We sell camera drones under our own brand and have them made under contract. Our customers want a long-range FPV quadcopter that also lifts a heavy payload; we sell it without propellers.

1. Volume is 15,000 a year.
2. It flies on ten-inch propellers with a 5 mm bore, held by M5 nuts. Neighbouring propellers stay at least 40 mm apart.
3. It carries 3 kg strapped under its belly. Each rotor should reach 40 N at full power, and all four together must pull at least twice the loaded weight.
4. It takes the pack our customers own: six lithium polymer cells, 22.2 V, 152 x 48 x 47 mm, 780 g, with an XT60 connector good for 60 A lasting and 180 A in bursts. The aircraft must keep within both.
5. Without propellers it fits a case compartment of 400 x 400 x 120 mm, and weighs at most 2.1 kg with its pack.
6. It takes a standard 19 mm wide camera with M2 side threads, tilted by hand from level to at least 30 degrees up.
7. It carries a 5.8 GHz video transmitter on the standard 30.5 mm M3 square, with an SMA aerial, and a 915 MHz control receiver. Propellers must not reach the aerials.
8. After a crash, the structure or the power electronics of one rotor can be replaced without scrapping the others'.
9. No signal plug that an owner handles may fit the wrong socket.
10. It flies in dry weather, and lands on grass that may be damp.
11. The pilot can stop all motors from the handset, and a lost link stops them too.

The maker is a general contract manufacturer with machining, sheet metal, printing, plastics, presswork and electronics assembly, and the usual suppliers of castings, composites, motors and standard parts.

## Design

**What the rotors must lift**

I budget 1.85 kg for the aircraft with its pack. With 3 kg of payload that is 4.85 x 9.81 = 47.6 N, or 12 N a rotor in hover. Twice the loaded weight is 95 N. The structure is sized for 40 N at each rotor.

Without payload the aircraft accelerates hardest. At 146 N of total thrust, worked out below, 146 / 1.85 = 79 m/s² with gravity included, so the 780 g pack presses on its deck with 62 N.

**Spacing four ten-inch discs**

A propeller is 254 mm across. Motors on a 427 mm diagonal stand 302 mm apart and leave 48 mm between discs. A 415 mm diagonal would leave 39 mm, which is too little. Over the motor bells the aircraft is 339 mm square, inside the case.

A stretched layout would also fit, but its arms would no longer meet at right angles and would need left and right roots. The square lets one arm serve all four corners.

**Arms that come off one at a time**

A one-piece cross would need a blank about 330 mm square, most of it scrap, and one bent arm would condemn it. I use four separate arms between two plates, each on three M3 screws. Their mitred roots butt on each other and set the arms square.

Carbon plate would save about 90 g over four arms. The mass limit leaves little more than 100 g in hand, which the parts still to be added may use up, but carbon must be routed round every outline. At 60,000 arms a year I prefer aluminium, blanked in one stroke.

The arm is 7075-T6, 14 mm wide and 6 mm thick. At the outer screw hole, 58 mm from the centre, 40 N x 155.5 mm = 6,220 N mm. The net section is 10.8 x 6²/6 = 65 mm³, which gives 96 MPa against a yield near 480 MPa. From that screw the tip rises 40 x 155.5³ / (3 x 71,700 x 252) = 2.8 mm at full thrust; a 5 mm arm would rise 4.8 mm. The 9 mm motor relief is blanked with the outline. The 3.2 mm screw holes would need slender punches in 6 mm plate, so they are drilled in a jig.

**A sandwich below, a battery deck above**

The clamp plate and lower deck are 3 mm 6061-T6, with their middles 9 mm apart. At the second screw, 40 N x 174.6 mm / 9 mm = 776 N in each plate. The deck's tongue is narrowest there, 10.8 x 3 mm net, and sees 24 MPa.

The clamp plate has a slot between each pair of arms, with a 4 mm brace outside it. Payload straps loop round these braces. At 146 N the loaded aircraft feels 30 m/s², gravity included, so 3 kg pulls 90 N, or 45 N each if only two braces are used. Over a 35 mm slot, (45 x 35/8) / (4 x 3²/6) = 33 MPa. Between the ends of two slots the plate narrows to 8.7 mm, where 40 x 186 / 9 = 827 N gives 32 MPa.

Eight bought posts, 30 mm high, carry a 2 mm top deck. The ends of the stack screws stand 23 mm above the lower deck, leaving 7 mm for leads. Posts of 25 mm would leave 2 mm.

All three plates are stamped and tumbled. Their 3.2 mm holes are no smaller than the sheet is thick, so they are punched too.

**Motors and the plug's limit**

I buy whole 3115 outrunners of 900 rpm a volt, balanced by their maker. They give 0.0106 N m an ampere: 0.25 N m lasting at 24 A and 0.61 N m at 58 A. Hovering with the payload should take about 17 A, or 0.18 N m. The propeller sits directly on the motor, so there is no reducer. The lower of the motor's two 685 bearings, with a static rating near 280 N, takes the 40 N of thrust.

The XT60 decides the total. At 24 A a motor runs on about 12 V, so the pack gives 4 x 24 x 12 / 22.2 = 52 A, or 58 A when nearly empty. For bursts the flight controller holds the pack to 180 A, at 22.2 V about 53 A a motor: 4 x 53 x 18.6 / 22.2 = 178 A. Taking thrust as proportional to current, that is 160 x 53/58 = 146 N.

A pilot could hold such a burst for longer than the plug bears, so after ten seconds the flight controller eases the pack down to 60 A. Hovering with the payload runs each motor on about 10 V and takes 4 x 17 x 10 / 22.2 = 31 A, so the aircraft stays up.

**A speed controller on each arm**

One four-channel board in the centre would be tidier, but a single burnt channel would scrap it, and four sets of transistors would share the heat between the decks. Instead each arm carries its own 45 x 18.8 mm board. It starts 89 mm or more from the centre, and the propeller's disc starts at 86 mm, so the heat sink's fins lie in the downwash.

A PET film insulates the arm, and a foam strip under each end of the board leaves 1.5 mm for parts beneath. The board is varnished, since it lies in the open.

The price is wiring. Three motor leads run along each arm, with their spare length folded under it and taped. A supply pair and a throttle pair run inward to the distribution board. All are soldered.

**Boards, plugs and radios**

The distribution board lies lowest in the central stack, with the flight controller above it on silicone grommets. Both are varnished, all but their sockets and the barometer, because damp from the grass can reach them between the open decks. Camera, receiver and transmitter plugs have three, four and five poles, and the harness between the boards has ten.

The transmitter stands on the rear deck with its aerial port facing forward, where a finger reaches it. Its 80 mm coaxial lead is long enough to let the tail come off its posts. That lead ends in an MMCX plug and the dipole's in a U.FL one, since like connectors would let an owner swap the two aerials.

**Soft nose and tail**

Both mounts are moulded in TPU, which gives in a crash. Their 5.8 mm sleeves stretch over the 6 mm posts, so they need no screws. The camera pivots between two cheeks on M2 screws, and ribs stop it at level and at 35 degrees.

The rod aerial rises rearward at 34 degrees between the rear discs, about 20 mm from each in plan. The 915 MHz dipole lies crosswise with its ends under the discs, 19 mm below the propeller seats.

**Order of assembly and service**

The clamp plate is laid on its twelve screw heads, and arms and lower deck drop over the screws. Motors, controllers, transmitter and distribution board follow, and all power leads are soldered while the top is open, and their joints varnished. Then come heat sinks, tape, flight controller, nose and tail. The top deck goes on last, before the pack and its two straps.

To change an arm, take off the top deck, open the stack, unsolder that arm's leads and draw its three screws out from below.

**Check against the brief**

The changes called for below are not yet in the model that follows, and each holds up its release.

- Volume: suited to stamping, moulding and die cutting; not costed.
- Propeller gap: met, 48 mm.
- Propeller fixing: met, 5 mm studs with M5 lock nuts, for hubs 5 to 11 mm thick, so that the stud passes right through the nut's nylon ring.
- Payload of 3 kg: met in the frame, 33 MPa in the braces against a yield near 275 MPa.
- 40 N a rotor: missed with all four together, 146 / 4 = 36.5 N; one alone is to be tested, and hopeful. A usual propeller may give about 125 N from all four, 31 N each. Question to the buyer: is that enough?
- Twice the loaded weight: for ten seconds at most, 2.9 times at the 180 A limit, about 2.5 with that usual propeller, if the aircraft comes to 2.1 kg and so to 50 N loaded; to be tested. After that it is not kept: at the motors' lasting 24 A, 160 x 24/58 = 66 N is 1.3 times. The buyer must say whether ten seconds are enough.
- Pack and connector: met by calculation. The pack fits, and gives 178 A for ten seconds at most, then no more than 60 A; both limits are to be tested. At 178 A the 12 AWG supply leads would heat by about 15 K a second if nothing cooled them, so their gauge or the burst's length must still be settled.
- Case: met with the legs off, about 361 x 339 x 100 mm.
- Mass: not yet sure. Pieces and wires add up to a little more than the 1.85 kg budgeted, but to less than 2 kg. The legs, fuse and plug fixing called for below come on top, and may weigh 100 g together. That could take up all of the 2.1 kg, so the finished aircraft must be weighed.
- Camera: met, 19 mm between the cheeks, and a tilt of 0 to 35 degrees.
- Radios: the mountings are met, a 30.5 mm M3 square and an SMA socket. The dipole's gap under flexing blades is to be tested, and so is the rod's 20 mm, since its mount is soft.
- Single replacement: met, with a soldering iron.
- Plugs: met for both aerial leads, MMCX and U.FL. Missed for the signal plugs: the camera's plug, 3.65 mm wide, can enter the transmitter socket's 5.6 mm mouth. They need keys, or a connector family each.
- Damp grass: missed with a payload, on which the aircraft lands and could tip. Without one it is to be tested: the arm boards, distribution board and flight controller are varnished, but the taped leads come within about 1 mm of flat ground.
- Stopping: disarm and lost-link failsafe cut the throttles; to be tested.

These weak spots remain:

- There are no landing legs, so the aircraft lands on its payload. It could tip with blades turning, so it needs removable legs reaching below the load, which add mass. Question to the buyer: how deep is the load? The legs' length and their fixing to the arms are then to be worked out.
- Pack and motor circuits have no fuse, because one would drop the aircraft from the air. A crushed lead could burn, so the supply lead needs a fuse that opens only on a dead short, which ends the flight anyway; its size and place are to be worked out, and it must bear 180 A for ten seconds.
- The connected pack lead hangs between the rear discs and must be kept tucked in. A blade could cut it, so the supply plug must be fixed to the frame, clear of both discs. Its holder is to be worked out, and the slack is to be tested.
- The lens stands about 7 mm ahead of its cheeks, and propellers can enter the picture beyond about 20 degrees either side. The cheeks must be lengthened to guard the lens. Question to the buyer: may blades show in the picture?
- The arm and motor swing below 60 Hz, so vibration in the picture is to be tested.
- The video overlay's crystal has no load capacitors. They must be added, unless its chip has them built in.
- Some chip parts on the power boards sit solid in the copper and may lift in the oven; their pads need thermal reliefs.
- The tail's mould has a steep shut-off that will wear, so it needs a hardened insert that can be replaced.

design.py (build123d, millimetres) builds the pieces and their assembly, and ends with product, the parts list, where each made piece names the folder of its shop programs. Its other words: bodies: what moves as one, the first standing still; joins: how the copies of a body hold; joints: a tree, each at 0 in the pose drawn; holds_by: the pair that keeps a setting, or hand, or load; stops: copies that meet at the end of a range; cables: drawn only; order: each copy with the way it comes from, and how far; show: about six seconds of the product at work; in_place: wound, tied or threaded where it sits; carries: the load of its use; yearly: how many are made in a year; spec: the ratings, loads, sizes and flows of such a product; drives: what moves each axis; tools: tool points with their payload; balances: it walks, flies, swims or balances. Part 1 of 2:

FILE: design.py
"""Ten-inch FPV quadcopter: an aluminium X frame, four 3115 outrunners and a speed controller on each arm. The nose points to +x."""
import math

from build123d import *


# Frame
DIAGONAL = 427
REACH = DIAGONAL / 2
ARM_ANGLES = {"front left": 45, "front right": -45, "rear right": -135, "rear left": 135}
HEAD_H = 1.65  # the M3 button heads that the frame lies on
CLAMP_T, ARM_T, DECK_T, POST_H, TOP_T = 3, 6, 3, 30, 2
ARM_Z = HEAD_H + CLAMP_T
ARM_TOP = ARM_Z + ARM_T
DECK_TOP = ARM_TOP + DECK_T
TOP_Z = DECK_TOP + POST_H
ROOF = TOP_Z + TOP_T
M3, M3_CORE, M3_CLEAR = 3, 2.5, 3.2
ARM_W, PAD_W, PAD_R = 14, 23, 5
FLARE_FROM, FLARE_TO = 187, 205
ARM_ROOT, ROOT_R = 2, 3  # the mitred roots butt on each other, which sets the arms square
STACK_PITCH = 30.5  # standard 30.5 x 30.5 M3 pattern of flight controllers and transmitters
POST_PITCH, BOLT_AT, LOBE_END = 55, 58, 65
ARM_HOLES = [STACK_PITCH / math.sqrt(2), POST_PITCH / math.sqrt(2), BOLT_AT]
MOTOR_PCD, MOTOR_RELIEF = 19, 9  # standard 19 mm M3 motor pattern
BRACE_R, BRACE_W, BRACE_SLOT, BRACE_ARC = 48, 4, 6, 30
FRONT_POST_X, REAR_POST_X, END_POST_Y, EAR = 78, -88, 14, 5
NOSE_X, TAIL_X = FRONT_POST_X + EAR, REAR_POST_X - EAR
DECK_HALF, NOSE_HALF, TOP_HALF, TOP_EAR = 21, 14, 28, 34.5
DECK_WINDOWS = [(50, 32, 14), (-63, 22, 20)]  # x, length, width
TOP_WINDOWS = [(-56, 26, 26), (-19, 30, 30), (19, 30, 30), (54, 26, 26)]  # under the battery
SPARE_HOLE = (-58, 17)
NOTCH_X, NOTCH_HALF = -74, 8  # way out for the supply lead
POST_D, POST_EDGE = 6, 0.2  # round M3 standoff, threaded through
STACK_HOLES = [(a * STACK_PITCH / 2, b * STACK_PITCH / 2) for a in (1, -1) for b in (1, -1)]
MID_POSTS = [(a * POST_PITCH / 2, b * POST_PITCH / 2) for a in (1, -1) for b in (1, -1)]
END_POSTS = [(x, b * END_POST_Y) for x in (FRONT_POST_X, REAR_POST_X) for b in (1, -1)]

# Motor, measured up from the arm: a bought 3115 outrunner, which its maker shims, balances and tests
FOOT_T, FOOT_R, FOOT_HUB, LUG_W, LUG_ROOT = 4, 13, 17, 7, 2.5
TUBE_D, TUBE_H, TUBE_BORE, SHOULDER_D = 14, 23, 9, 15.5  # the stator is bonded on the tube
BEARING_BORE, BEARING_D, BEARING_W, INNER_RING, OUTER_RING = 5, 11, 5, 6.9, 7.3  # shielded 685 ball bearing, drawn as two plain rings
STATOR_D, STATOR_Z, STATOR_H, YOKE_D, SLOTS = 31, 7, 15, 17.5, 12
TOOTH_W, SHOE_T, SLOT_GAP = 2.4, 0.9, 1.8
COIL_FROM, COIL_TO, COIL_IN, COIL_OUT, END_TURN = 9, 14, 4.4, 6.6, 1.8
LEAD_OUT, LEAD_OUT_W = 13, 8  # sleeved ends of the three phases
SHEATH_FROM, SHEATH_TO, SHEATH_T, SHEATH_BAND, LEAD_PITCH, LEAD_Z = 15, 38, 0.3, 4, 2.6, 1.9  # the sleeve over the three leads, with a shrunk band at its end
POLES, MAGNET_ARC, AIR_GAP, CROWN_H = 14, 22, 0.3, 2  # a crown of teeth on the bell spaces the magnets
BELL_D, RING_BORE, RING_Z, RING_H = 37, 35, 4.5, 21
BELL_Z, BELL_TOP, SEAT_Z, SEAT_D = STATOR_Z + STATOR_H, 28.5, 29, 12
SPOKE_T, RECESS_D, HUB_D, HUB_BORE, RIM_CHAMFER = 2.5, 32.5, 9, 5.5, 0.8
SPOKES, SPOKE_W, SPOKE_SLOT, WINDOW_FROM, WINDOW_TO, WINDOW_R = 6, 4.8, 2, 6.5, 16, 1.1
COLLAR_D, COLLAR_H = 6.8, 1
HUB_Z = TUBE_H + COLLAR_H
SHAFT_D, SHAFT_TOP, PROP_THREAD = 5, 48, 14  # M5 propeller shaft
RETAINER_THREAD, RETAINER_DRILL, WASHER_T = 7, 9, 0.5
NUT_H, NUT_FLANGE, NUT_AF = 6.5, 10.5, 8
LEAD_IN = 0.3
LASTING_AMPS, PEAK_AMPS = 24, 58  # in each motor
THRUST, PAYLOAD_KG = 40, 3

# Speed controller, with x outward along its arm
ESC_AT = {"front": 112, "rear": 121}
ESC_L, ESC_W, BOARD_T = 45, 18.8, 1.6  # its inner end lies under the tape
FILM_T, ESC_PAD_T, ESC_PAD_L = 0.5, 1.5, 5.5  # a hard film insulates the arm, and a foam strip under each end of the board leaves room for the parts on its underside
ESC_Z = FILM_T + ESC_PAD_T
ESC_TOP = ESC_Z + BOARD_T
FET_L, FET_W, FET_H, FET_ROWS, FET_PITCH = 6, 5, 1, (1.8, 9.1), 5.7  # under the heat sink
SINK_X, SINK_W, SINK_H, SINK_BASE, FINS, FIN_T, FIN_PITCH = 5.5, 15, 7, 1, 7, 1, 2.3
LAND_L, LAND_W = 6, 3.5  # for the thick leads, on the upper face only and 2.2 apart
PHASE_PAD_X, SUPPLY_PAD_X, PLUS_PAD_Y, MINUS_PAD_Y = 18.5, -17.5, -7, -1.3
SIGNAL_PAD_X, SIGNAL_PAD_Y = -12, (-2.4, 0)
CAP_D, CAP_L, CAP_END, CAP_Y, CAP_Z, CAP_PITCH, CAP_LEG = 12.5, 25, -19, 4.5, 10, 5, 0.8
CAP_HOLE_X, CAP_HOLE, CAP_TAIL = -15.8, 1.1, 0.5  # its legs are soldered through the board
CAP_PAD_X, CAP_PAD_L, CAP_PAD_W, CAP_PAD_T = -33.5, 20, 7, 4  # the tape draws the can into a bed of adhesive foam
TAPE_T, INNER_WRAP, INNER_WRAP_W = 0.4, -44, 25
OUTER_WRAP = {  # x, then the corners (y, z) over which the tape is drawn from the arm's left edge: two on the leads above, one at the side, two on the leads below
    "front": [(24.5, (5, 6.2), (-5.5, 6.4), (-7.4, 0), (-8, -8.8), (6.8, -8.8)), (31, (4, 5.6), (-5, 5.8), (-8, 0), (-9.5, -8.8), (6.8, -8.8)),
              (37, (3.5, 5.4), (-6.5, 6), (-10, 0), (-11.5, -9), (6, -8.8)), (43, (1, 6), (-9.5, 7.2), (-13, 0), (-13.5, -9.2), (2, -9.2))],
    "rear": [(23, (5, 6.2), (-6, 6.4), (-7.6, 0), (-8, -8.8), (6.8, -8.8)), (30, (3.5, 5.4), (-5.5, 5.6), (-8.2, 0), (-9.5, -8.8), (6.8, -8.8)),
             (37, (2.5, 6), (-7, 6.8), (-10.5, 0), (-12, -9), (4.5, -9)), (44, (-1, 8), (-11, 9), (-14, 0), (-14.5, -9.2), (-2, -9.2))]}
WRAP_RADII = (3, 3, 6, 2, 1.2)
SPARE_LEAD = {  # corners (x, y, z) of the middle motor lead, each with the step to its neighbour: from the sleeve down under the arm, and back up to the board
    "front": ([((56.2, 0, LEAD_Z), (-1.8, LEAD_PITCH, 0)), ((48.6, -6.2, 5.6), (-2, -0.2, 2.2)), ((45.2, -12.6, -8.2), (-2.4, 1.8, -1.2)), ((31, -4, -7.4), (3, 2.2, 0.2))],
              [((38.4, 2.6, -7.2), (2.4, 2.4, 0)), ((58.2, -22.4, -11.2), (0.2, 1, -0.8)), ((46.6, -5.8, 10), (1, 2.8, 0)), ((39.2, 2.6, -0.2), (0.6, 2.4, 0)), ((22.8, -2.2, 5.2), (1, 3.4, 0))]),
    "rear": ([((52.2, 0, LEAD_Z), (-0.6, LEAD_PITCH, 0)), ((46.4, -8, 3.8), (-1.6, 0.8, 2.6)), ((42.2, -12, -8.4), (-2.2, 1.8, -1)), ((29.2, -3.8, -7.2), (2.6, 2.4, 0))],
             [((35.4, 2.6, -7.4), (1.6, 2.2, -0.2)), ((61.6, -27, -9.8), (2, 0.4, 0.4)), ((44.4, -5.2, 9), (1.2, 2.2, -0.2)), ((37.4, 1.6, 1.6), (1.2, 2, 0.2)), ((22.2, -1.6, 5.2), (0.6, 3.6, 0))])}
INNER_LOOP = [  # corners of the three motor leads where they turn back: one above the other between arm and tape, side by side in the loop and under the arm
    [(-13.5, -8.2, -7.1), (-45.5, -8.2, 13.3), (-56.2, -12.5, 13.2), (-55, -14.3, -3.5), (-46, -8.2, -3.9), (-34.9, -8.2, -7.2), (-21.2, -0.2, -7.3)],
    [(-13.3, -5.1, -8.1), (-18.9, -8.2, -7.3), (-42.4, -8.1, 8.5), (-56, -9.3, 14.8), (-57.2, -13.2, -6.8), (-36.9, -5.1, -7.6), (-22.5, 2.5, -7.4)],
    [(-14.1, -2.3, -7.5), (-24.7, -8.2, -7.6), (-40.9, -8.2, 4.6), (-56.8, -7.7, 13.7), (-57, -10.3, -8.6), (-38.2, -3, -7.2), (-23.5, 5.2, -7.3)]]

# Stack and radios
LOCK_NUT_H, SPACER_H, SPACER_D = 4, 6, 6
PDB_W, PDB_TAB_X, PDB_TAB_W, PDB_Z = 42, -29, 20, DECK_TOP + LOCK_NUT_H + WASHER_T
PDB_EDGE, PDB_BATTERY_PAD = 17.5, (-24.5, 5.5)
PDB_REAR_PLUS, PDB_REAR_MINUS, PDB_FRONT_MINUS, PDB_FRONT_PLUS = (-8.6, PDB_EDGE), (-1.6, PDB_EDGE), (5, PDB_EDGE), (PDB_EDGE, 7.5)
PDB_REAR_SIGNAL, PDB_FRONT_SIGNAL = [(-1.4, 12.4), (1, 12.4)], [(5.8, 12.4), (3.4, 12.4)]  # throttle, ground: inboard of the minus lands, where no thick lead passes
GROMMET_D, GROMMET_H, GROMMET_HOLE, GROMMET_Z = 6.5, 6, 4.2, PDB_Z + BOARD_T + SPACER_H  # 6.6 long when free
FC_W, FC_Z = 39, GROMMET_Z + (GROMMET_H - BOARD_T) / 2
SOCKET_L, SOCKET_H, PLUG_IN, PLUG_OUT, SOCKET_BACK = 4.25, 2.9, 3, 2, 0.5  # JST SH, 1 mm pitch
HARNESS_Y, CAMERA_PORT_Y, RADIO_PORT_Y = 3.9, -7.1, 7
CAMERA_POLES, RX_POLES, VTX_POLES = 3, 4, 5  # each lead has a plug of its own size, so that none mates with another's socket
BULK_D, BULK_L, BULK_X, BULK_Y = 10, 16, -39, -13
VTX_X, VTX_W, VTX_SPACER, VTX_BOARD, VTX_H, VTX_THREAD = -63, 36, 2, 1, 11, 6
VTX_Z = DECK_TOP + VTX_SPACER
VTX_COAX_Y, VTX_COAX_Z, VTX_COAX_L = 11, 20, 80  # its antenna port looks forward, where a finger reaches it, and the lead lets the tail come off its posts
RX_L, RX_W, RX_H, RX_X, RX_Y = 18, 11, 4, -34, 18

# Camera and its mount
CAMERA_X, CAMERA_Z, CAMERA_TILT, CAMERA_MOST = 93, 33.5, 12, 35
CAMERA_W, CAMERA_BACK, CAMERA_FRONT = 19, 8, 4  # standard 19 mm micro camera with brass M2 threads
LENS_D, LENS_END, GLASS_D, M2 = 14, 17, 8, 2
CAMERA_SEAM, LOCK_RING_RIBS = -2.5, 18
PIVOT_HOLE, PIVOT_L, PIVOT_SINK = 2.2, 6, 0.2  # M2 screws draw the soft cheeks onto the camera, and their heads sink in so far
DRAFT, SLEEVE_D, SLEEVE_BORE = 1, 9.5, 5.8  # both mounts are moulded in soft polyurethane, and their sleeves stretch over the posts
CHEEK_T, CHEEK_H, CHEEK_END, CHIN_Z, CHIN_L, CHIN_H, CHIN_STEP = 2.5, 24.5, 103, 18.5, 7, 3.5, 2
BRIDGE_X, BRIDGE_T, BRIDGE_H = -8.5, 2.5, 12  # from the front posts
STOP_T, STOP_Y = 4, 5.5  # the camera's back meets a rib on each cheek at both ends of its tilt

# Tail
SMA_X, SMA_Z, ANTENNA_RISE = -99, 30, 34
SMA_D, SMA_PITCH, SMA_AF, SMA_NUT, SMA_L = 6.35, 0.706, 8, 2, 11  # SMA, 1/4-36
SMA_HOLE, SMA_RIB, SMA_RIB_GAP = 6.5, 1.6, 8.2  # two ribs behind the wall keep the socket from turning
ANTENNA_L, ANTENNA_D, ANTENNA_TIP, ANTENNA_KNEE = 108, 10, 7.6, 23
HOOD_BACK, HOOD_HALF, HOOD_R, HOOD_H, HOOD_EDGE = -14.5, 10, 6, 24, 2  # hood, prongs and toes: from the middle between the rear posts, on the deck
HOOD_FLARE, HOOD_WAIST, HOOD_BLEND = (-2.5, 17.5), (-6, 12), 6  # its sides flow into the sleeves
HOOD_T, ROOM_HALF = 3, 8.5
PRONG_Z, PRONG_D, PRONG_ENDS = 3, 5, [(-2, 12), (-21.5, 20.5)]
TOE_D, TOE_ENDS = 5.4, [(-19.5, 15), (-23.5, 25.5)]
CLIP_L, CLIP_W, CLIP_H, CLIP_Y, CLIP_MOUTH = 8, 6, 7.5, 14.5, 3.3  # the dipole's hub snaps into a knuckle at the root of each toe
ARCH_W, ARCH_H = 5, 8.5  # way for the dipole's lead
DIPOLE_X, DIPOLE_Z, DIPOLE_L, DIPOLE_D, DIPOLE_HUB, DIPOLE_HUB_L = -106.5, 19, 152, 1.5, 4, 32
FEED_L, FEED_H, FEED_W = 6, 5, 12  # the dipole's moulded feed point
TIE_X, TIE_Y, TIE_W, TIE_T = -83.5, 5, 2.5, 1
SADDLE_END, SADDLE_HALF = 8.5, 7.6  # the hood's roof runs on as a saddle, to which the supply lead is tied
SADDLE_Z = DECK_TOP + HOOD_H

# Battery
BATTERY_FROM, BATTERY_TO, BATTERY_W, BATTERY_H, BATTERY_R, CELLS = -77, 75, 48, 47, 3, 6
BATTERY_PAD_L, BATTERY_PAD_W, BATTERY_PAD_T = 136, 42, 2
BATTERY_Z = ROOF + BATTERY_PAD_T
STRAP_X, STRAP_W, STRAP_T, STRAP_SLOT, SLOT_Y = {"front": 53, "rear": -55}, 20, 1.2, 2.5, 24.25
BUCKLE_Z, BUCKLE_H, BUCKLE_WIRE = {"front": 55, "rear": 67}, 16, 1.6
BUCKLE_Y = -(BATTERY_W / 2 + STRAP_T + BUCKLE_WIRE / 2)
BALANCE_W, BALANCE_T, BALANCE_L, BALANCE_Z = 20, 4, 7.5, 79  # the balance plug is tucked under the rear strap, out of the propellers' reach
PACK_LEAD_Y, PACK_LEAD_Z, BOOT_D, BOOT_L, BOOT_RISE = 14, 89, 6, 12, 33  # the pack's leads leave through sleeves
XT_W, XT_T, XT_L, XT_PITCH, XT_CAP = 15.6, 8.1, 16, 7.2, 10  # XT60; plus lies at the square edge

# Wires
PHASE_WIRE, SUPPLY_WIRE, BATTERY_WIRE, SIGNAL_WIRE, THIN_WIRE, COAX = 2.4, 3.4, 4.4, 1.5, 0.8, 1.3  # outside diameters of 16, 14, 12, 20 and 28 AWG, and of the coaxial leads

BOTTOM = (Align.CENTER, Align.CENTER, Align.MIN)
TOP = (Align.CENTER, Align.CENTER, Align.MAX)


def outline(corners):
    """A flat shape through corners (x, y, radius), anticlockwise."""
    with BuildSketch() as shape:
        Polygon(*[(x, y) for x, y, _ in corners], align=None)
        for x, y, radius in corners:
            if radius:
                fillet(shape.vertices().sort_by_distance((x, y, 0))[0], radius)
    return shape.sketch


def both_sides(half):
    """The corners of the left half, nose to tail, and their mirror image."""
    return half + [(x, -y, radius) for x, y, radius in reversed(half)]


def turned(along, across, angle):
    """Where a point of the arm at that angle lies in the plan."""
    c, s = math.cos(math.radians(angle)), math.sin(math.radians(angle))
    return along * c - across * s, along * s + across * c


def lobe(angle):
    """The round end of a plate's tongue along an arm."""
    return [(*turned(LOBE_END, side * ARM_W / 2, angle), ARM_W / 2 - 1) for side in (-1, 1)]


def spun(points):
    """A solid of revolution about z through points (radius, z)."""
    with BuildPart() as solid:
        with BuildSketch(Plane.XZ):
            Polygon(*points, align=None)
        revolve(axis=Axis.Z)
    return solid.part


def drafted(plan, height, start=0):
    """A moulded wall on the plan, which narrows as it rises from start; it hangs down if the height is negative."""
    with BuildPart() as wall:
        with BuildSketch(Plane.XY.offset(start)):
            add(plan)
        extrude(amount=abs(height), dir=(0, 0, math.copysign(1, height)), taper=DRAFT)
    return wall.part


def rod(diameter, ends, height):
    """A level rod with round ends."""
    a, b = [Vector(x, y, height) for x, y in ends]
    with BuildPart() as bar:
        with BuildSketch(Plane(a, x_dir=b - a, z_dir=(b - a).cross(Vector(0, 0, 1)))):
            SlotCenterPoint(((b - a).length / 2, 0), (0, 0), diameter)
            split(bisect_by=Plane.XZ)
        revolve(axis=Axis(a, b - a))
    return bar.part


def tapped(thread, drill):
    """A blind M3 hole from z = 0 upward, with its lead-in and the drill's point."""
    return spun([(0, 0), (M3 / 2 + LEAD_IN, 0), (M3 / 2, LEAD_IN), (M3 / 2, thread), (M3_CORE / 2, thread), (M3_CORE / 2, drill), (0, drill + 0.18 * M3_CORE)])


CROTCH = ARM_W / math.sqrt(2)  # where the edges of two neighbouring arms cross
ARM_SCREWS = [turned(at, 0, angle) for at in ARM_HOLES for angle in ARM_ANGLES.values()]
MOTOR_SCREWS = [turned(MOTOR_PCD / 2, 0, angle) for angle in (45, 135, 225, 315)]
ARM_DRILLED = [(at, 0) for at in ARM_HOLES] + [(REACH + x, y) for x, y in MOTOR_SCREWS]
VTX_HOLES = [(VTX_X + x, y) for x, y in STACK_HOLES]
CAP_HOLES = [(CAP_HOLE_X, CAP_Y + side * CAP_PITCH / 2) for side in (1, -1)]  # plus, minus
FET_PLACES = [(x, k * FET_PITCH) for x in FET_ROWS for k in (-1, 0, 1)]


def make_arm():
    half = [(REACH + PAD_W / 2, PAD_W / 2, PAD_R), (FLARE_TO, PAD_W / 2, 20), (FLARE_FROM, ARM_W / 2, 40), (ARM_W / 2, ARM_W / 2, ROOT_R), (ARM_ROOT, ARM_ROOT, ROOT_R)]
    with BuildPart() as arm:
        extrude(outline(both_sides(half)), amount=ARM_T)
        with BuildSketch():
            with Locations(*ARM_DRILLED):
                Circle(M3_CLEAR / 2)
            with Locations((REACH, 0)):
                Circle(MOTOR_RELIEF / 2)  # room for the shaft's retainer
        extrude(amount=ARM_T, mode=Mode.SUBTRACT)
    return arm.part


def make_clamp_plate():
    corners = [corner for angle in (45, 135, 225, 315) for corner in (*lobe(angle), (*turned(CROTCH, 0, angle + 45), BRACE_R))]
    brace_centre, slot_r = CROTCH + BRACE_R * math.sqrt(2), BRACE_R + BRACE_W + BRACE_SLOT / 2
    with BuildPart() as plate:
        extrude(outline(corners), amount=CLAMP_T)
        with BuildSketch():
            with BuildLine(mode=Mode.PRIVATE):
                middle = CenterArc((brace_centre, 0), slot_r, 180 - BRACE_ARC / 2, BRACE_ARC)
            with PolarLocations(0, 4):
                SlotArc(middle, BRACE_SLOT)
            with Locations(*ARM_SCREWS):
                Circle(M3_CLEAR / 2)
        extrude(amount=CLAMP_T, mode=Mode.SUBTRACT)
    return plate.part


def make_lower_deck():
    half = [(NOSE_X - 4, 6, 4), (NOSE_X, 9, 3), (NOSE_X, END_POST_Y + EAR, 4.5), (FRONT_POST_X - 4, END_POST_Y + EAR, 4), (FRONT_POST_X - 9, NOSE_HALF, 5),
            (NOSE_HALF + CROTCH, NOSE_HALF, 4), *lobe(45), (DECK_HALF - CROTCH, DECK_HALF, 4), (CROTCH - DECK_HALF, DECK_HALF, 4), *lobe(135),
            (-DECK_HALF - CROTCH, DECK_HALF, 3), (REAR_POST_X, DECK_HALF, 4), (TAIL_X, END_POST_Y + 2, 4)]
    with BuildPart() as deck:
        extrude(outline(both_sides(half)), amount=DECK_T)
        with BuildSketch():
            for x, length, width in DECK_WINDOWS:
                with Locations((x, 0)):
                    RectangleRounded(length, width, 4)
            with Locations(*ARM_SCREWS, *END_POSTS, *VTX_HOLES, *[(SPARE_HOLE[0], side * SPARE_HOLE[1]) for side in (1, -1)]):
                Circle(M3_CLEAR / 2)
        extrude(amount=DECK_T, mode=Mode.SUBTRACT)
    return deck.part


def make_top_deck():
    ears = [(x + step, y, 4) for x in (POST_PITCH / 2, -POST_PITCH / 2) for step, y in ((9.5, TOP_HALF), (3.5, TOP_EAR), (-3.5, TOP_EAR), (-9.5, TOP_HALF))]
    half = [(NOSE_X - 6, 6, 4), (NOSE_X, 10, 4), (NOSE_X, END_POST_Y + 3, 4), (NOSE_X - 13, TOP_HALF, 8), *ears,
            (TAIL_X + 13, TOP_HALF, 6), (TAIL_X, END_POST_Y + 3, 4), (TAIL_X, NOTCH_HALF, 2), (NOTCH_X, NOTCH_HALF, 4)]
    with BuildPart() as deck:
        extrude(outline(both_sides(half)), amount=TOP_T)
        with BuildSketch():
            for x, length, width in TOP_WINDOWS:
                with Locations((x, 0)):
                    RectangleRounded(length, width, 5)
            with Locations(*[(x, side * SLOT_Y) for x in STRAP_X.values() for side in (1, -1)]):
                SlotOverall(STRAP_W + STRAP_SLOT + 0.5, STRAP_SLOT)
            with Locations(*MID_POSTS, *END_POSTS):
                Circle(M3_CLEAR / 2)
        extrude(amount=TOP_T, mode=Mode.SUBTRACT)
    return deck.part


def make_post():
    with BuildPart() as post:
        Cylinder(POST_D / 2, POST_H, align=BOTTOM)
        chamfer(post.edges().filter_by(GeomType.CIRCLE), POST_EDGE)
        Cylinder(M3 / 2, POST_H, align=BOTTOM, mode=Mode.SUBTRACT)
        chamfer(post.edges().filter_by(GeomType.CIRCLE).sort_by(SortBy.RADIUS)[:2], LEAD_IN)
    return post.part


def foot_outline():
    """The cross of the motor's base; the leads leave between two of its lugs."""
    with BuildSketch() as foot:
        Circle(FOOT_HUB / 2)
        for angle in (45, 135):
            SlotOverall(2 * FOOT_R, LUG_W, rotation=angle)
        fillet([v for v in foot.vertices() if abs(math.hypot(v.X, v.Y) - FOOT_HUB / 2) < 0.01 and min(abs(v.X), abs(v.Y)) > 0.1], LUG_ROOT)
    return foot.sketch


def make_motor_base():
    seat, bore, tube = BEARING_D / 2, TUBE_BORE / 2, TUBE_D / 2
    column = spun([(0, FOOT_T), (SHOULDER_D / 2, FOOT_T), (SHOULDER_D / 2, STATOR_Z), (tube, STATOR_Z), (tube, TUBE_H - LEAD_IN), (tube - LEAD_IN, TUBE_H), (0, TUBE_H)])
    seats = spun([(0, 0), (seat + LEAD_IN, 0), (seat, LEAD_IN), (seat, BEARING_W), (bore, BEARING_W), (bore, TUBE_H - BEARING_W), (seat, TUBE_H - BEARING_W),
                  (seat, TUBE_H - LEAD_IN), (seat + LEAD_IN, TUBE_H), (0, TUBE_H)])
    with BuildPart() as base:
        extrude(foot_outline(), amount=FOOT_T)
        add(column)
        add(seats, mode=Mode.SUBTRACT)
        with Locations(*MOTOR_SCREWS):
            Cylinder(M3 / 2, FOOT_T, align=BOTTOM, mode=Mode.SUBTRACT)
    return base.part


def make_stator_core():
    with BuildPart() as core:
        with BuildSketch():
            Circle(STATOR_D / 2)
            Circle(STATOR_D / 2 - SHOE_T, mode=Mode.SUBTRACT)
            with PolarLocations(STATOR_D / 2, SLOTS, 180 / SLOTS):
                Rectangle(4 * SHOE_T, SLOT_GAP, mode=Mode.SUBTRACT)
            with PolarLocations((STATOR_D + YOKE_D) / 4 - SHOE_T / 2, SLOTS):
                Rectangle((STATOR_D - YOKE_D) / 2, TOOTH_W)
            Circle(YOKE_D / 2)
            Circle(TUBE_D / 2, mode=Mode.SUBTRACT)
        extrude(amount=STATOR_H)
    return core.part


def make_winding():
    with BuildPart() as coil:
        for radius, width in ((COIL_FROM, COIL_IN), (COIL_TO, COIL_OUT)):
            with BuildSketch(Plane.YZ.offset(radius)):
                with Locations((0, STATOR_H / 2)):
                    RectangleRounded(width, STATOR_H + 2 * END_TURN, END_TURN)
        loft()
        Box(STATOR_D, TOOTH_W, STATOR_H, align=BOTTOM, mode=Mode.SUBTRACT)
    with BuildPart() as winding:
        with PolarLocations(0, SLOTS):
            add(coil.part)
        with BuildSketch(Plane.XY.offset(-1.5)):  # the links from coil to coil
            Circle(COIL_FROM + 2)
            Circle(COIL_FROM + 0.5, mode=Mode.SUBTRACT)
        extrude(amount=1)
        with Locations((1.5 - LEAD_OUT, 0, -1)):
            Box(3, LEAD_OUT_W, STATOR_Z - 1.3, align=TOP)
    return winding.part


def make_inner_ring():
    with BuildPart() as ring:
        Cylinder(INNER_RING / 2, BEARING_W, align=BOTTOM)
        Cylinder(BEARING_BORE / 2, BEARING_W, align=BOTTOM, mode=Mode.SUBTRACT)
    return ring.part


def make_outer_ring():
    with BuildPart() as ring:
        Cylinder(BEARING_D / 2, BEARING_W, align=BOTTOM)
        chamfer(ring.edges().filter_by(GeomType.CIRCLE), LEAD_IN)
        Cylinder(OUTER_RING / 2, BEARING_W, align=BOTTOM, mode=Mode.SUBTRACT)
    return ring.part


def make_shaft():
    journal, seat, stud = BEARING_BORE / 2, HUB_BORE / 2, SHAFT_D / 2
    blank = spun([(0, 0), (journal - 0.2, 0), (journal, 0.2), (journal, TUBE_H), (COLLAR_D / 2, TUBE_H), (COLLAR_D / 2, HUB_Z), (seat, HUB_Z),
                  (seat, BELL_TOP - 0.5), (stud, BELL_TOP), (stud, SHAFT_TOP - 0.6), (stud - 0.6, SHAFT_TOP), (0, SHAFT_TOP)])
    hole = tapped(RETAINER_THREAD, RETAINER_DRILL)
    with BuildPart() as shaft:
        add(blank)
        add(hole, mode=Mode.SUBTRACT)
    return shaft.part


def bell_openings():
    """One window between two twin spokes, about +x, and the slot in the next spoke."""
    apex, spread = SPOKE_W / 2 / math.sin(math.pi / SPOKES), math.tan(math.pi / SPOKES)
    with BuildSketch() as openings:
        Circle(WINDOW_TO)
        Polygon((apex, 0), (apex + BELL_D, -BELL_D * spread), (apex + BELL_D, BELL_D * spread), align=None, mode=Mode.INTERSECT)
        fillet([v for v in openings.vertices() if abs(v.Y) > 1 or v.X < WINDOW_FROM], WINDOW_R)
        with PolarLocations((WINDOW_FROM + 1 + WINDOW_TO) / 2, 1, 180 / SPOKES):
            SlotOverall(WINDOW_TO - WINDOW_FROM - 1, SPOKE_SLOT)
    return openings.sketch


def make_bell():
    rim, spigot, rim_z, roof = BELL_D / 2, RING_BORE / 2, RING_Z + RING_H, BELL_TOP - SPOKE_T
    blank = spun([(HUB_BORE / 2 + 0.2, HUB_Z), (HUB_D / 2, HUB_Z), (HUB_D / 2, roof), (RECESS_D / 2, roof), (RECESS_D / 2, BELL_Z), (spigot - LEAD_IN, BELL_Z), (spigot, BELL_Z + LEAD_IN),
                  (spigot, rim_z), (rim, rim_z), (rim, BELL_TOP - RIM_CHAMFER), (rim - RIM_CHAMFER, BELL_TOP), (SEAT_D / 2, BELL_TOP), (SEAT_D / 2 - 0.5, SEAT_Z), (HUB_BORE / 2, SEAT_Z), (HUB_BORE / 2, HUB_Z + 0.2)])
    openings = bell_openings()
    with BuildPart() as tooth:
        with BuildSketch(Plane.XZ):
            with Locations((RECESS_D / 2, BELL_Z)):
                Rectangle(spigot - LEAD_IN - RECESS_D / 2, CROWN_H, align=(Align.MIN, Align.MAX))
        revolve(axis=Axis.Z, revolution_arc=360 / POLES - MAGNET_ARC)
    with BuildPart() as bell:
        add(blank)
        with PolarLocations(0, POLES, MAGNET_ARC):
            add(tooth.part)
        with BuildSketch(Plane.XY.offset(roof)):
            with PolarLocations(0, SPOKES):
                add(openings)
        extrude(amount=SEAT_Z - roof, mode=Mode.SUBTRACT)
    return bell.part


def make_rotor_ring():
    with BuildPart() as ring:
        Cylinder(BELL_D / 2, RING_H, align=BOTTOM)
        Cylinder(RING_BORE / 2, RING_H, align=BOTTOM, mode=Mode.SUBTRACT)
        chamfer(ring.edges().filter_by(GeomType.CIRCLE).group_by(Axis.Z)[-1].sort_by(SortBy.RADIUS)[0], LEAD_IN)
        chamfer(ring.edges().filter_by(GeomType.CIRCLE).group_by(Axis.Z)[0].sort_by(SortBy.RADIUS)[-1], LEAD_IN)
    return ring.part


def make_magnet():
    inner, outer = STATOR_D / 2 + AIR_GAP, RING_BORE / 2 - 0.03  # with room for the epoxy
    with BuildPart() as magnet:
        with BuildSketch(Plane.XZ):
            with Locations((inner, 0)):
                Rectangle(outer - inner, STATOR_H, align=Align.MIN)
        revolve(axis=Axis.Z, revolution_arc=MAGNET_ARC)
    return magnet.part


def make_lead_sleeve():
    """Along -x from the motor's axis, lying on the arm."""
    wide, high = 2 * LEAD_PITCH + PHASE_WIRE, PHASE_WIRE
    with BuildPart() as sleeve:
        for length, wall in ((SHEATH_TO - SHEATH_FROM, SHEATH_T), (SHEATH_BAND, LEAD_Z - high / 2)):
            with BuildSketch(Plane.YZ.offset(-SHEATH_TO)):
                with Locations((0, LEAD_Z)):
                    SlotOverall(wide + 2 * wall, high + 2 * wall)
                    SlotOverall(wide, high, mode=Mode.SUBTRACT)
            extrude(amount=length)
    return sleeve.part


def make_propeller_nut():
    flange = spun([(0, 0), (NUT_FLANGE / 2, 0), (NUT_FLANGE / 2, 0.8), (NUT_AF / 2 - 0.2, 1.8), (NUT_AF / 2 - 0.2, NUT_H - 0.8), (NUT_AF / 2 - 1, NUT_H), (0, NUT_H)])
    with BuildPart() as nut:
        with BuildSketch():
            RegularPolygon(NUT_AF / 2, 6, major_radius=False)
        extrude(amount=NUT_H - 1.8)
        add(flange)
        Cylinder(SHAFT_D / 2, NUT_H, align=BOTTOM, mode=Mode.SUBTRACT)
    return nut.part


def make_controller_board():
    with BuildPart() as board:
        with BuildSketch():
            RectangleRounded(ESC_L, ESC_W, 1)
            with Locations(*CAP_HOLES):
                Circle(CAP_HOLE / 2, mode=Mode.SUBTRACT)
        extrude(amount=BOARD_T)
    return board.part


def make_controller_film():
    with BuildPart() as film:
        with BuildSketch():
            RectangleRounded(ESC_L, ESC_W, 1)
        extrude(amount=FILM_T)
    return film.part


def make_controller_pad():
    with BuildPart() as pad:
        with BuildSketch():
            RectangleRounded(ESC_PAD_L, ESC_W, 1)
        extrude(amount=ESC_PAD_T)
    return pad.part


def make_capacitor_pad():
    with BuildPart() as pad:
        with BuildSketch():
            RectangleRounded(CAP_PAD_L, CAP_PAD_W, 1)
        extrude(amount=CAP_PAD_T)
    return pad.part


def make_transistor():
    with BuildPart() as package:
        Box(FET_L, FET_W, FET_H, align=BOTTOM)
    return package.part


def sink_profile():
    """The corners of the finned section: along the arm, and up."""
    first = -(FINS - 1) * FIN_PITCH / 2
    comb = [(first + k * FIN_PITCH + side * FIN_T / 2, z) for k in reversed(range(FINS)) for side, z in ((1, SINK_BASE), (1, SINK_H), (-1, SINK_H), (-1, SINK_BASE))]
    return [(first - FIN_T / 2, 0), (FIN_T / 2 - first, 0), *comb[1:-1]]


def make_heat_sink():
    with BuildPart() as sink:
        with BuildSketch(Plane.XZ):
            Polygon(*sink_profile(), align=None)
        extrude(amount=SINK_W / 2, both=True)
    return sink.part


def can(diameter, length):
    """An electrolytic capacitor's can along z, with the crimp near its lower end."""
    r = diameter / 2
    return spun([(0, 0), (r - 0.6, 0), (r, 0.6), (r, 1.6), (r - 0.4, 2.3), (r, 3), (r, length - 0.6), (r - 0.6, length), (0, length)])


def make_capacitor():
    shell, reach, drop = can(CAP_D, CAP_L), CAP_HOLE_X - CAP_END, CAP_Z - ESC_Z + CAP_TAIL
    with BuildPart() as leg:
        with BuildLine(Plane.XZ):
            FilletPolyline((-1, 0), (reach, 0), (reach, -drop), radius=1.2)
        with BuildSketch(Plane.YZ.offset(-1)):
            Circle(CAP_LEG / 2)
        sweep()
    with BuildPart() as capacitor:
        add(shell, rotation=(0, -90, 0))
        with GridLocations(0, CAP_PITCH, 1, 2):
            add(leg.part)
    return capacitor.part


def make_bulk_capacitor():
    return can(BULK_D, BULK_L)


def make_inner_wrap():
    """Round arm, leads and capacitor, and round the inner end of the board."""
    side, crown, arm, edge = CAP_Y + CAP_D / 2, CAP_Z + CAP_D / 2, ARM_W / 2, ESC_W / 2
    inside = outline([(-edge, -8.8, 1.5), (arm, -8.8, 2.5), (arm, -2, 0), (edge, 0, 0), (edge, ESC_TOP, 0), (side, 7.5, 4), (side, crown, CAP_D / 2), (-edge, crown, 5)])
    with BuildPart() as wrap:
        with BuildSketch(Plane.YZ.offset(INNER_WRAP)):
            add(inside)
            offset(amount=TAPE_T, kind=Kind.INTERSECTION)
            add(inside, mode=Mode.SUBTRACT)
        extrude(amount=INNER_WRAP_W)
    return wrap.part


def make_outer_wrap(end):
    """Drawn tight round arm and leads, just beyond the board; it swells toward the loop of spare lead."""
    insides, outsides = [], []
    for x, *corners in OUTER_WRAP[end]:
        inside = outline([(ARM_W / 2, -ARM_T, 0), (ARM_W / 2, 0, 0), *[(y, z, radius) for (y, z), radius in zip(corners, WRAP_RADII)]])
        with BuildSketch() as outside:
            add(inside)
            offset(amount=TAPE_T, kind=Kind.INTERSECTION)
        insides.append(Plane.YZ.offset(x) * inside)
        outsides.append(Plane.YZ.offset(x) * outside.sketch)
    with BuildPart() as wrap:
        loft(outsides)
        loft(insides, mode=Mode.SUBTRACT)
    return wrap.part


def make_distribution_board():
    edge, tab = PDB_W / 2, PDB_TAB_W / 2
    with BuildPart() as board:
        extrude(outline(both_sides([(edge, edge, 3), (-edge, edge, 3), (-edge, tab, 1.5), (PDB_TAB_X, tab, 1.5)])), amount=BOARD_T)
        with Locations(*STACK_HOLES):
            Cylinder(M3_CLEAR / 2, BOARD_T, align=BOTTOM, mode=Mode.SUBTRACT)
    return board.part


def make_flight_controller():
    with BuildPart() as board:
        with BuildSketch():
            RectangleRounded(FC_W, FC_W, 4)
            with Locations(*STACK_HOLES):
                Circle(GROMMET_HOLE / 2, mode=Mode.SUBTRACT)
        extrude(amount=BOARD_T)
    return board.part


def make_grommet():
    r, neck, lip = GROMMET_D / 2, GROMMET_HOLE / 2, (GROMMET_H - BOARD_T) / 2
    return spun([(M3 / 2 + 0.05, 0), (r - 0.6, 0), (r, 0.6), (r, lip), (neck, lip), (neck, lip + BOARD_T), (r, lip + BOARD_T), (r, GROMMET_H - 0.6), (r - 0.6, GROMMET_H), (M3 / 2 + 0.05, GROMMET_H)])


def make_sleeve(outside, height, bore=M3_CLEAR):
    """A washer or spacer."""
    with BuildPart() as sleeve:
        Cylinder(outside / 2, height, align=BOTTOM)
        Cylinder(bore / 2, height, align=BOTTOM, mode=Mode.SUBTRACT)
    return sleeve.part


def make_socket(poles):
    """Its mouth is at x = 0 and looks to +x."""
    with BuildPart() as socket:
        Box(SOCKET_L, poles + 2, SOCKET_H, align=(Align.MAX, Align.CENTER, Align.MIN))
        with Locations((0, 0, SOCKET_H / 2)):
            Box(PLUG_IN, poles + 0.6, 1.9, align=(Align.MAX, Align.CENTER, Align.CENTER), mode=Mode.SUBTRACT)
            with Locations((0, 0, 0.95)):
                Box(PLUG_IN, 1, 0.3, align=(Align.MAX, Align.CENTER, Align.MAX))  # key
    return socket.part


def make_plug(poles):
    with BuildPart() as plug:
        with Locations((0, 0, SOCKET_H / 2)):
            Box(PLUG_IN, poles + 0.65, 1.9, align=(Align.MAX, Align.CENTER, Align.CENTER))
            with Locations((0, 0, 0.95)):
                Box(PLUG_IN, 1, 0.3, align=(Align.MAX, Align.CENTER, Align.MAX), mode=Mode.SUBTRACT)
            Box(PLUG_OUT, poles + 2, 2.4, align=(Align.MIN, Align.CENTER, Align.CENTER))
    return plug.part


def make_transmitter_board():
    with BuildPart() as board:
        with BuildSketch():
            RectangleRounded(VTX_W, VTX_W, 2.5)
            with Locations(*STACK_HOLES):
                Circle(M3_CLEAR / 2, mode=Mode.SUBTRACT)
        extrude(amount=VTX_BOARD)
    return board.part


def make_transmitter_case():
    with BuildPart() as case:
        with BuildSketch():
            RectangleRounded(VTX_W, VTX_W, 2.5)
        extrude(amount=VTX_H)
        with Locations((0, 0, VTX_H)):
            with GridLocations(0, 3.5, 1, 7):
                Box(VTX_W, 2, 4, align=TOP, mode=Mode.SUBTRACT)
        with Locations(*STACK_HOLES):
            Cylinder(M3 / 2, VTX_THREAD, align=BOTTOM, mode=Mode.SUBTRACT)
    return case.part


def make_receiver():
    with BuildPart() as receiver:
        Box(RX_L, RX_W, RX_H, align=TOP)
        fillet(receiver.edges().filter_by(Axis.X), 1.2)
    return receiver.part


def make_camera():
    barrel = spun([(0, CAMERA_FRONT), (8.5, CAMERA_FRONT), (7.5, CAMERA_FRONT + 3), (7.5, CAMERA_FRONT + 5), (6, CAMERA_FRONT + 5), (6, LENS_END - 5), (LENS_D / 2, LENS_END - 4.5),
                   (LENS_D / 2, LENS_END - 0.8), (LENS_D / 2 - 0.8, LENS_END), (GLASS_D / 2 + 1, LENS_END), (GLASS_D / 2, LENS_END - 0.6), (GLASS_D / 2, LENS_END - 1.5), (0, LENS_END - 1.5)])
    with BuildPart() as camera:
        with BuildSketch(Plane.YZ.offset(-CAMERA_BACK)):
            RectangleRounded(CAMERA_W, CAMERA_W, 2)
        extrude(amount=CAMERA_BACK + CAMERA_FRONT)
        chamfer(camera.faces().sort_by(Axis.X)[-1].edges(), 0.8)
        add(barrel, rotation=(0, 90, 0))
        with BuildSketch(Plane.YZ.offset(CAMERA_SEAM)):  # seam of the back cover
            Rectangle(2 * CAMERA_W, 2 * CAMERA_W)
            RectangleRounded(CAMERA_W - 0.8, CAMERA_W - 0.8, 1.6, mode=Mode.SUBTRACT)
        extrude(amount=-0.5, mode=Mode.SUBTRACT)
        with BuildSketch(Plane.YZ.offset(CAMERA_FRONT + 3)):  # ribs of the lens's lock ring
            with PolarLocations(7.7, LOCK_RING_RIBS):
                Circle(0.6)
        extrude(amount=2, mode=Mode.SUBTRACT)
        with Locations(*[Location((0, side * CAMERA_W / 2, 0), (side * 90, 0, 0)) for side in (1, -1)]):
            Cylinder(M2 / 2, 4.5, align=BOTTOM, mode=Mode.SUBTRACT)
    return camera.part


def make_lens():
    with BuildPart() as lens:
        Cylinder(GLASS_D / 2, 1.3, align=BOTTOM)
        fillet(lens.edges().sort_by(Axis.Z)[-1], 0.8)
    return lens.part


def sleeve_bore(height):
    """For a post, with a lead-in at each end."""
    r, mouth = SLEEVE_BORE / 2, SLEEVE_BORE / 2 + LEAD_IN
    return spun([(0, 0), (mouth, 0), (r, LEAD_IN), (r, height - LEAD_IN), (mouth, height), (0, height)])


PIVOT = (CAMERA_X - FRONT_POST_X, CAMERA_Z - DECK_TOP)
CHEEK_FOOT = [(SLEEVE_D / 2, 0), (CHEEK_END - FRONT_POST_X - CHIN_L, CHIN_Z + CHIN_STEP - DECK_TOP)]  # the cheeks' lower edge rises from the sleeves to the chin


def make_camera_mount():
    """About the middle between the front posts, on the deck."""
    lean, end, chin = PIVOT[1] * math.tan(math.radians(DRAFT)), CHEEK_END - FRONT_POST_X, CHIN_Z - DECK_TOP
    inner, outer, back = CAMERA_W / 2 - lean, CAMERA_W / 2 + CHEEK_T + lean, BRIDGE_X + BRIDGE_T
    cheek = outline([(0, inner + 2, 0), (3, inner, 3), (end + 1, inner, 0), (end + 1, outer, 0), (6, outer, 2), (2, END_POST_Y + 2.5, 0), (0, END_POST_Y + 2.5, 0)])
    bridge = outline(both_sides([(back, inner + 0.5, 1), (-1.5, END_POST_Y - 0.5, 0), (-3, END_POST_Y + 1.5, 0), (BRIDGE_X, inner + 2, 3)]))
    side = outline([(BRIDGE_X - 1, 0, 0), *[(x, z, 0) for x, z in CHEEK_FOOT], (end - CHIN_L, chin, 0), (end, chin, CHIN_STEP), (end - lean, CHEEK_H, 3), (BRIDGE_X - 1, CHEEK_H, 0)])
    with BuildSketch() as plan:
        add(cheek)
        with Locations((0, END_POST_Y)):
            Circle(SLEEVE_D / 2)
    level = PIVOT[0] - CAMERA_BACK + lean / 2
    rib = outline([(level - STOP_T, STOP_Y, 1), (level, STOP_Y, 0.5), (level, inner + 1, 0), (level - STOP_T, inner + 1, 0)])
    steepest = Plane((PIVOT[0], 0, PIVOT[1]), z_dir=(math.cos(math.radians(CAMERA_MOST)), 0, math.sin(math.radians(CAMERA_MOST)))).offset(-CAMERA_BACK)
    wall, low_wall, stop, bore = drafted(plan.sketch, CHEEK_H), drafted(bridge, BRIDGE_H), drafted(rib, PIVOT[1] + 1.5), sleeve_bore(CHEEK_H)
    with BuildPart() as mount:
        add(stop)
        split(bisect_by=steepest, keep=Keep.BOTTOM)
        add(wall)
        mirror(about=Plane.XZ)
        add(low_wall)
        with Locations((end, 0, chin)):
            Box(CHIN_L, CAMERA_W + CHEEK_T, CHIN_H, align=(Align.MAX, Align.CENTER, Align.MIN))  # chin bar
        with BuildSketch(Plane.XZ):
            add(side)
        extrude(amount=2 * END_POST_Y, both=True, mode=Mode.INTERSECT)
        with GridLocations(0, 2 * END_POST_Y, 1, 2):
            add(bore, mode=Mode.SUBTRACT)
        with BuildSketch(Plane.XZ):
            with Locations(PIVOT):
                Circle(PIVOT_HOLE / 2)
        extrude(amount=2 * END_POST_Y, both=True, mode=Mode.SUBTRACT)
    return mount.part


RISE = (-math.cos(math.radians(ANTENNA_RISE)), 0, math.sin(math.radians(ANTENNA_RISE)))
SMA_FACE = Plane((SMA_X - REAR_POST_X, 0, SMA_Z - DECK_TOP), x_dir=(0, 1, 0), z_dir=RISE)


def tail_room():
    """The hollow of the hood, open below and ahead, with the ribs for the socket and the arch for the dipole's lead."""
    back, ahead = HOOD_BACK + HOOD_T, 4 * SADDLE_END
    plan = outline(both_sides([(ahead, ROOM_HALF, 0), (back / 2, ROOM_HALF, HOOD_R), (back, HOOD_HALF - HOOD_T, HOOD_R - HOOD_T)]))
    walls = drafted(plan, HOOD_H - HOOD_T)
    with BuildPart() as room:
        add(walls)
        split(bisect_by=SMA_FACE.offset(-HOOD_T), keep=Keep.BOTTOM)
        with Locations(SMA_FACE.offset(-HOOD_T)):
            with GridLocations(SMA_RIB_GAP + SMA_RIB, 0, 2, 1):
                Box(SMA_RIB, 2 * HOOD_H, SMA_RIB, align=TOP, mode=Mode.SUBTRACT)
        with BuildSketch(Plane.YZ.offset(HOOD_BACK - 0.5)):
            add(outline([(-ARCH_W / 2, 0, 0), (ARCH_W / 2, 0, 0), (ARCH_W / 2 - 0.5, ARCH_H, 1.5), (0.5 - ARCH_W / 2, ARCH_H, 1.5)]))
        extrude(amount=2 * HOOD_T)
    return room.part


def dipole_seat():
    """The round seat for the hub, which ends in the left knuckle, with its mouth and lead-in, and the groove for the wire beyond."""
    x, z, half = DIPOLE_X - REAR_POST_X, DIPOLE_Z - DECK_TOP, CLIP_MOUTH / 2
    with BuildPart() as seat:
        with BuildSketch(Plane.XZ):
            with Locations((x, z)):
                Circle(DIPOLE_HUB / 2)
            Polygon((x - half, z), (x + half, z), (x + half, CLIP_H - 0.7), (x + half + 0.5, CLIP_H), (x - half - 0.5, CLIP_H), (x - half, CLIP_H - 0.7), align=None)
        extrude(amount=-DIPOLE_HUB_L / 2 - 0.2)
        with BuildSketch(Plane.XZ):
            SlotCenterPoint((x, CLIP_H), (x, z), DIPOLE_D + 0.3)
        extrude(amount=-2 * END_POST_Y)
    return seat.part

def make_tail_mount():
    """About the middle between the rear posts, on the deck: two sleeves, a hood between them for the antenna, and two prongs with round toes."""
    plan = outline(both_sides([(HOOD_T / 2, HOOD_FLARE[1], 0), (*HOOD_FLARE, 0), (*HOOD_WAIST, HOOD_BLEND), (HOOD_BACK, HOOD_HALF, HOOD_R)]))
    with BuildSketch() as round_plan:
        Circle(SLEEVE_D / 2)
    with BuildSketch() as clip_plan:
        RectangleRounded(CLIP_L, CLIP_W, 2.5)
    hood_walls, sleeve_walls, clip_walls = [[drafted(shape, height - PRONG_Z, PRONG_Z), drafted(shape, -PRONG_Z, PRONG_Z)] for shape, height in ((plan, HOOD_H), (round_plan.sketch, POST_H), (clip_plan.sketch, CLIP_H))]
    room, bore, seat, rods = tail_room(), sleeve_bore(POST_H), dipole_seat(), [rod(PRONG_D, PRONG_ENDS, PRONG_Z), rod(TOE_D, TOE_ENDS, PRONG_Z)]
    with BuildPart() as hood:
        add(hood_walls)
        split(bisect_by=SMA_FACE, keep=Keep.BOTTOM)
        fillet([edge for edge in hood.edges() if abs(SMA_FACE.to_local_coords(edge @ 0.5).Z) < 0.01 or (edge @ 0.5).Z > HOOD_H - 0.01 and (edge @ 0.5).X < HOOD_FLARE[0]], HOOD_EDGE)
    with BuildPart() as knuckle:
        add(clip_walls)
        fillet(knuckle.edges().group_by(Axis.Z)[-1], 1.5)
        fillet(knuckle.edges().group_by(Axis.Z)[0], HOOD_EDGE)
    with BuildPart() as prong:
        add(rods)
        with Locations((DIPOLE_X - REAR_POST_X, CLIP_Y)):
            add(knuckle.part)
        add(seat, mode=Mode.SUBTRACT)
        with Locations((0, END_POST_Y)):
            add(sleeve_walls)
    with BuildPart() as mount:
        add(hood.part)
        add([prong.part, prong.part.mirror(Plane.XZ)])
        add(room, mode=Mode.SUBTRACT)
        with BuildSketch(Plane.XY.offset(HOOD_H)):  # saddle, with two slots for the tie
            RectangleRounded(2 * SADDLE_END, 2 * SADDLE_HALF, 2)
            split(bisect_by=Plane.YZ)
            with Locations(*[(TIE_X - REAR_POST_X, side * TIE_Y) for side in (1, -1)]):
                Rectangle(TIE_W + 0.5, TIE_T + 0.6, mode=Mode.SUBTRACT)
        extrude(amount=-HOOD_T)
        with GridLocations(0, 2 * END_POST_Y, 1, 2):
            add(bore, mode=Mode.SUBTRACT)
        with Locations(SMA_FACE):
            Cylinder(SMA_HOLE / 2, HOOD_T, align=TOP, mode=Mode.SUBTRACT)
    return mount.part


def make_sma_socket():
    with BuildPart() as socket:
        with BuildSketch():
            RegularPolygon(SMA_AF / 2, 6, major_radius=False)
        extrude(amount=-2)
        Cylinder(1.5, 6, align=TOP)
        Cylinder(SMA_D / 2, SMA_L, align=BOTTOM)
        chamfer(socket.edges().group_by(Axis.Z)[-1], 0.4)
    return socket.part


def make_sma_nut():
    with BuildPart() as nut:
        with BuildSketch():
            RegularPolygon(SMA_AF / 2, 6, major_radius=False)
            Circle(SMA_D / 2, mode=Mode.SUBTRACT)
        extrude(amount=SMA_NUT)
    return nut.part


def make_rod_antenna():
    r, tip, depth = ANTENNA_D / 2, ANTENNA_TIP / 2, SMA_L - HOOD_T - SMA_NUT
    rod = spun([(SMA_D / 2, 0), (r - 0.5, 0), (r, 0.5), (r, 9), (r - 0.6, 9.5), (r, 10), (r, ANTENNA_KNEE - 1), (r - 1, ANTENNA_KNEE - 1), (r - 1, ANTENNA_KNEE + 1), (r - 0.2, ANTENNA_KNEE + 1),
                (r - 0.2, ANTENNA_KNEE + 18), (tip + 0.3, ANTENNA_KNEE + 30), (tip, ANTENNA_L), (0, ANTENNA_L), (0, depth), (SMA_D / 2, depth)])
    with BuildPart() as antenna:
        add(rod)
        fillet(antenna.edges().filter_by(GeomType.CIRCLE).sort_by(Axis.Z)[-1], 2.5)
    return antenna.part


def make_dipole():
    with BuildPart() as dipole:
        Cylinder(DIPOLE_HUB / 2, DIPOLE_HUB_L)
        chamfer(dipole.edges().filter_by(GeomType.CIRCLE), 1)
        Cylinder(DIPOLE_D / 2, DIPOLE_L)
        with Locations((0, 0, DIPOLE_L / 2 - 6), (0, 0, 6 - DIPOLE_L / 2)):
            Cylinder(1.3, 12)  # end caps
        Box(FEED_L, FEED_H, FEED_W)
    return dipole.part


PACK_LEADS = [Pos(BATTERY_FROM + 2, side * PACK_LEAD_Y, PACK_LEAD_Z) * Rot(0, BOOT_RISE - 90, 0) for side in (-1, 1)]  # plus, minus


def make_battery():
    cell, cells_from = BATTERY_W / CELLS, BATTERY_FROM + 8
    with BuildPart() as battery:
        with BuildSketch(Plane.YZ.offset(cells_from)):
            with Locations((0, BATTERY_H / 2)):
                RectangleRounded(BATTERY_W, BATTERY_H, BATTERY_R)
        extrude(amount=BATTERY_TO - cells_from)
        fillet(battery.faces().sort_by(Axis.X)[-1].edges(), 1.5)
        with GridLocations(0, cell, 1, CELLS - 1):  # seams between the cells
            with Locations((0, 0, BATTERY_H)):
                Box(3 * BATTERY_TO, 0.8, 0.8, rotation=(45, 0, 0), mode=Mode.SUBTRACT)
            with Locations((BATTERY_TO, 0, 0)):
                Box(1.2, 1.2, 3 * BATTERY_H, rotation=(0, 0, 45), mode=Mode.SUBTRACT)
        with BuildSketch(Plane.YZ.offset(cells_from)):  # the taped end over the cells' tabs
            with Locations((0, BATTERY_H / 2)):
                RectangleRounded(BATTERY_W, BATTERY_H, BATTERY_R)
        with BuildSketch(Plane.YZ.offset(BATTERY_FROM)):
            with Locations((0, BATTERY_H / 2 + 2)):
                RectangleRounded(BATTERY_W - 6, BATTERY_H - 6, 2 * BATTERY_R)
        loft()
        with Locations(*[Pos(0, 0, -BATTERY_Z) * boot for boot in PACK_LEADS]):
            Cylinder(BOOT_D / 2, BOOT_L, align=BOTTOM)
    return battery.part


def make_battery_pad():
    with BuildPart() as pad:
        with BuildSketch():
            RectangleRounded(BATTERY_PAD_L, BATTERY_PAD_W, 5)
        extrude(amount=BATTERY_PAD_T)
    return pad.part


def make_strap(end):
    """Round battery and deck; one end is sewn to the buckle, the other is drawn through it and laid back over the top."""
    low, high, half, top = BUCKLE_Z[end], BUCKLE_Z[end] + BUCKLE_H, BATTERY_W / 2, BATTERY_Z + BATTERY_H
    tuck = [(half, BALANCE_Z - BALANCE_W), (half + BALANCE_T, BALANCE_Z - BALANCE_W / 2), (half + BALANCE_T, BALANCE_Z + BALANCE_W / 2)] if end == "rear" else []
    loop = lambda more: outline([(-half - more, TOP_Z - more, 1 + more), (half + more, TOP_Z - more, 1 + more), *[(y + more, z, 0) for y, z in tuck],
                                 (half + more, top + more, BATTERY_R + more), (-half - more, top + more, BATTERY_R + more)])
    inside, outside, doubled, eye = loop(0), loop(STRAP_T), loop(2 * STRAP_T), BUCKLE_WIRE / 2 + STRAP_T
    with BuildPart() as strap:
        with BuildSketch(Plane.YZ):
            add(doubled)
            with Locations((half - BATTERY_R, high)):
                Rectangle(BATTERY_W + 10, BATTERY_H, align=(Align.MAX, Align.MIN), mode=Mode.INTERSECT)
            add(outside)
            add(inside, mode=Mode.SUBTRACT)
            with Locations((-half, low)):
                Rectangle(10, BUCKLE_H, align=(Align.CENTER, Align.MIN), mode=Mode.SUBTRACT)
            Polygon((BUCKLE_Y - eye, low), (-half - STRAP_T, low - 8), (-half, low - 8), (-half, low), align=None)
            Polygon((BUCKLE_Y - eye, high), (-half, high), (-half, high + 6), (-half - 2 * STRAP_T, high + 6), align=None)
            with Locations((BUCKLE_Y, low), (BUCKLE_Y, high)):
                Circle(eye)
                Circle(BUCKLE_WIRE / 2, mode=Mode.SUBTRACT)
        extrude(amount=STRAP_W / 2, both=True)
    return strap.part


def make_buckle():
    half = STRAP_W / 2 + BUCKLE_WIRE
    with BuildPart() as buckle:
        with BuildLine(Plane.XZ):
            FilletPolyline((half, 0), (half, BUCKLE_H), (-half, BUCKLE_H), (-half, 0), radius=BUCKLE_WIRE, close=True)
        with BuildSketch(Plane.YZ):
            Circle(BUCKLE_WIRE / 2)
        sweep()
    return buckle.part


def xt_section(less=0):
    """The keyed outline of an XT60."""
    x, y = XT_W / 2 - less, XT_T / 2 - less
    return outline([(-x, -y, 0.4), (x - 2.5, -y, 0), (x, 2.5 - y, 0), (x, y - 2.5, 0), (x - 2.5, y, 0), (-x, y, 0.4)])


def make_battery_socket():
    with BuildPart() as socket:
        extrude(xt_section(), amount=XT_L / 2)
        extrude(xt_section(1), amount=XT_L)
        with Locations((0, 0, XT_L)):
            with GridLocations(XT_PITCH, 0, 2, 1):
                Cylinder(1.75, XT_L / 2, align=TOP, mode=Mode.SUBTRACT)
    return socket.part


def make_supply_plug():
    mouth = Plane.XY.offset(XT_L / 2) * xt_section(0.9)
    with BuildPart() as plug:
        extrude(xt_section(), amount=XT_L)
        extrude(mouth, amount=XT_L / 2, mode=Mode.SUBTRACT)
        with GridLocations(XT_PITCH, 0, 2, 1):
            Cylinder(1.75, XT_L - 1, align=BOTTOM)
    return plug.part


def make_plug_cap():
    sections = [xt_section(), Plane.XY.offset(-XT_CAP) * xt_section(1)]
    with BuildPart() as cap:
        loft(sections)
    return cap.part


def make_cable_tie():
    """Drawn tight round the saddle and the two leads on it; its head is underneath."""
    top = HOOD_T + BATTERY_WIRE
    inside = outline([(-BATTERY_WIRE, 0, 0), (BATTERY_WIRE, 0, 0), (BATTERY_WIRE, top, BATTERY_WIRE / 2), (-BATTERY_WIRE, top, BATTERY_WIRE / 2)])
    with BuildPart() as tie:
        with BuildSketch(Plane.YZ):
            add(inside)
            offset(amount=TIE_T)
            add(inside, mode=Mode.SUBTRACT)
        extrude(amount=TIE_W / 2, both=True)
        Box(4.5, 4.5, 3.5, align=TOP)
    return tie.part


def make_balance_plug():
    """It lies on its flat side at y = 0, and its leads leave toward -x."""
    with BuildPart() as plug:
        Box(BALANCE_L, BALANCE_T, BALANCE_W, align=(Align.MIN, Align.MIN, Align.CENTER))
    return plug.part


def make_button_screw(length):
    """ISO 7380 M3."""
    with BuildPart() as screw:
        with BuildSketch(Plane.XZ):
            with BuildLine():
                Polyline((1.3, HEAD_H), (0, HEAD_H), (0, -length), (M3 / 2 - 0.35, -length), (M3 / 2, 0.35 - length), (M3 / 2, 0), (2.85, 0), (2.85, 0.25))
                RadiusArc((2.85, 0.25), (1.3, HEAD_H), -3)
            make_face()
        revolve(axis=Axis.Z)
        with BuildSketch(Plane.XY.offset(HEAD_H)):
            RegularPolygon(1, 6, major_radius=False)
        extrude(amount=-1.1, mode=Mode.SUBTRACT)
    return screw.part
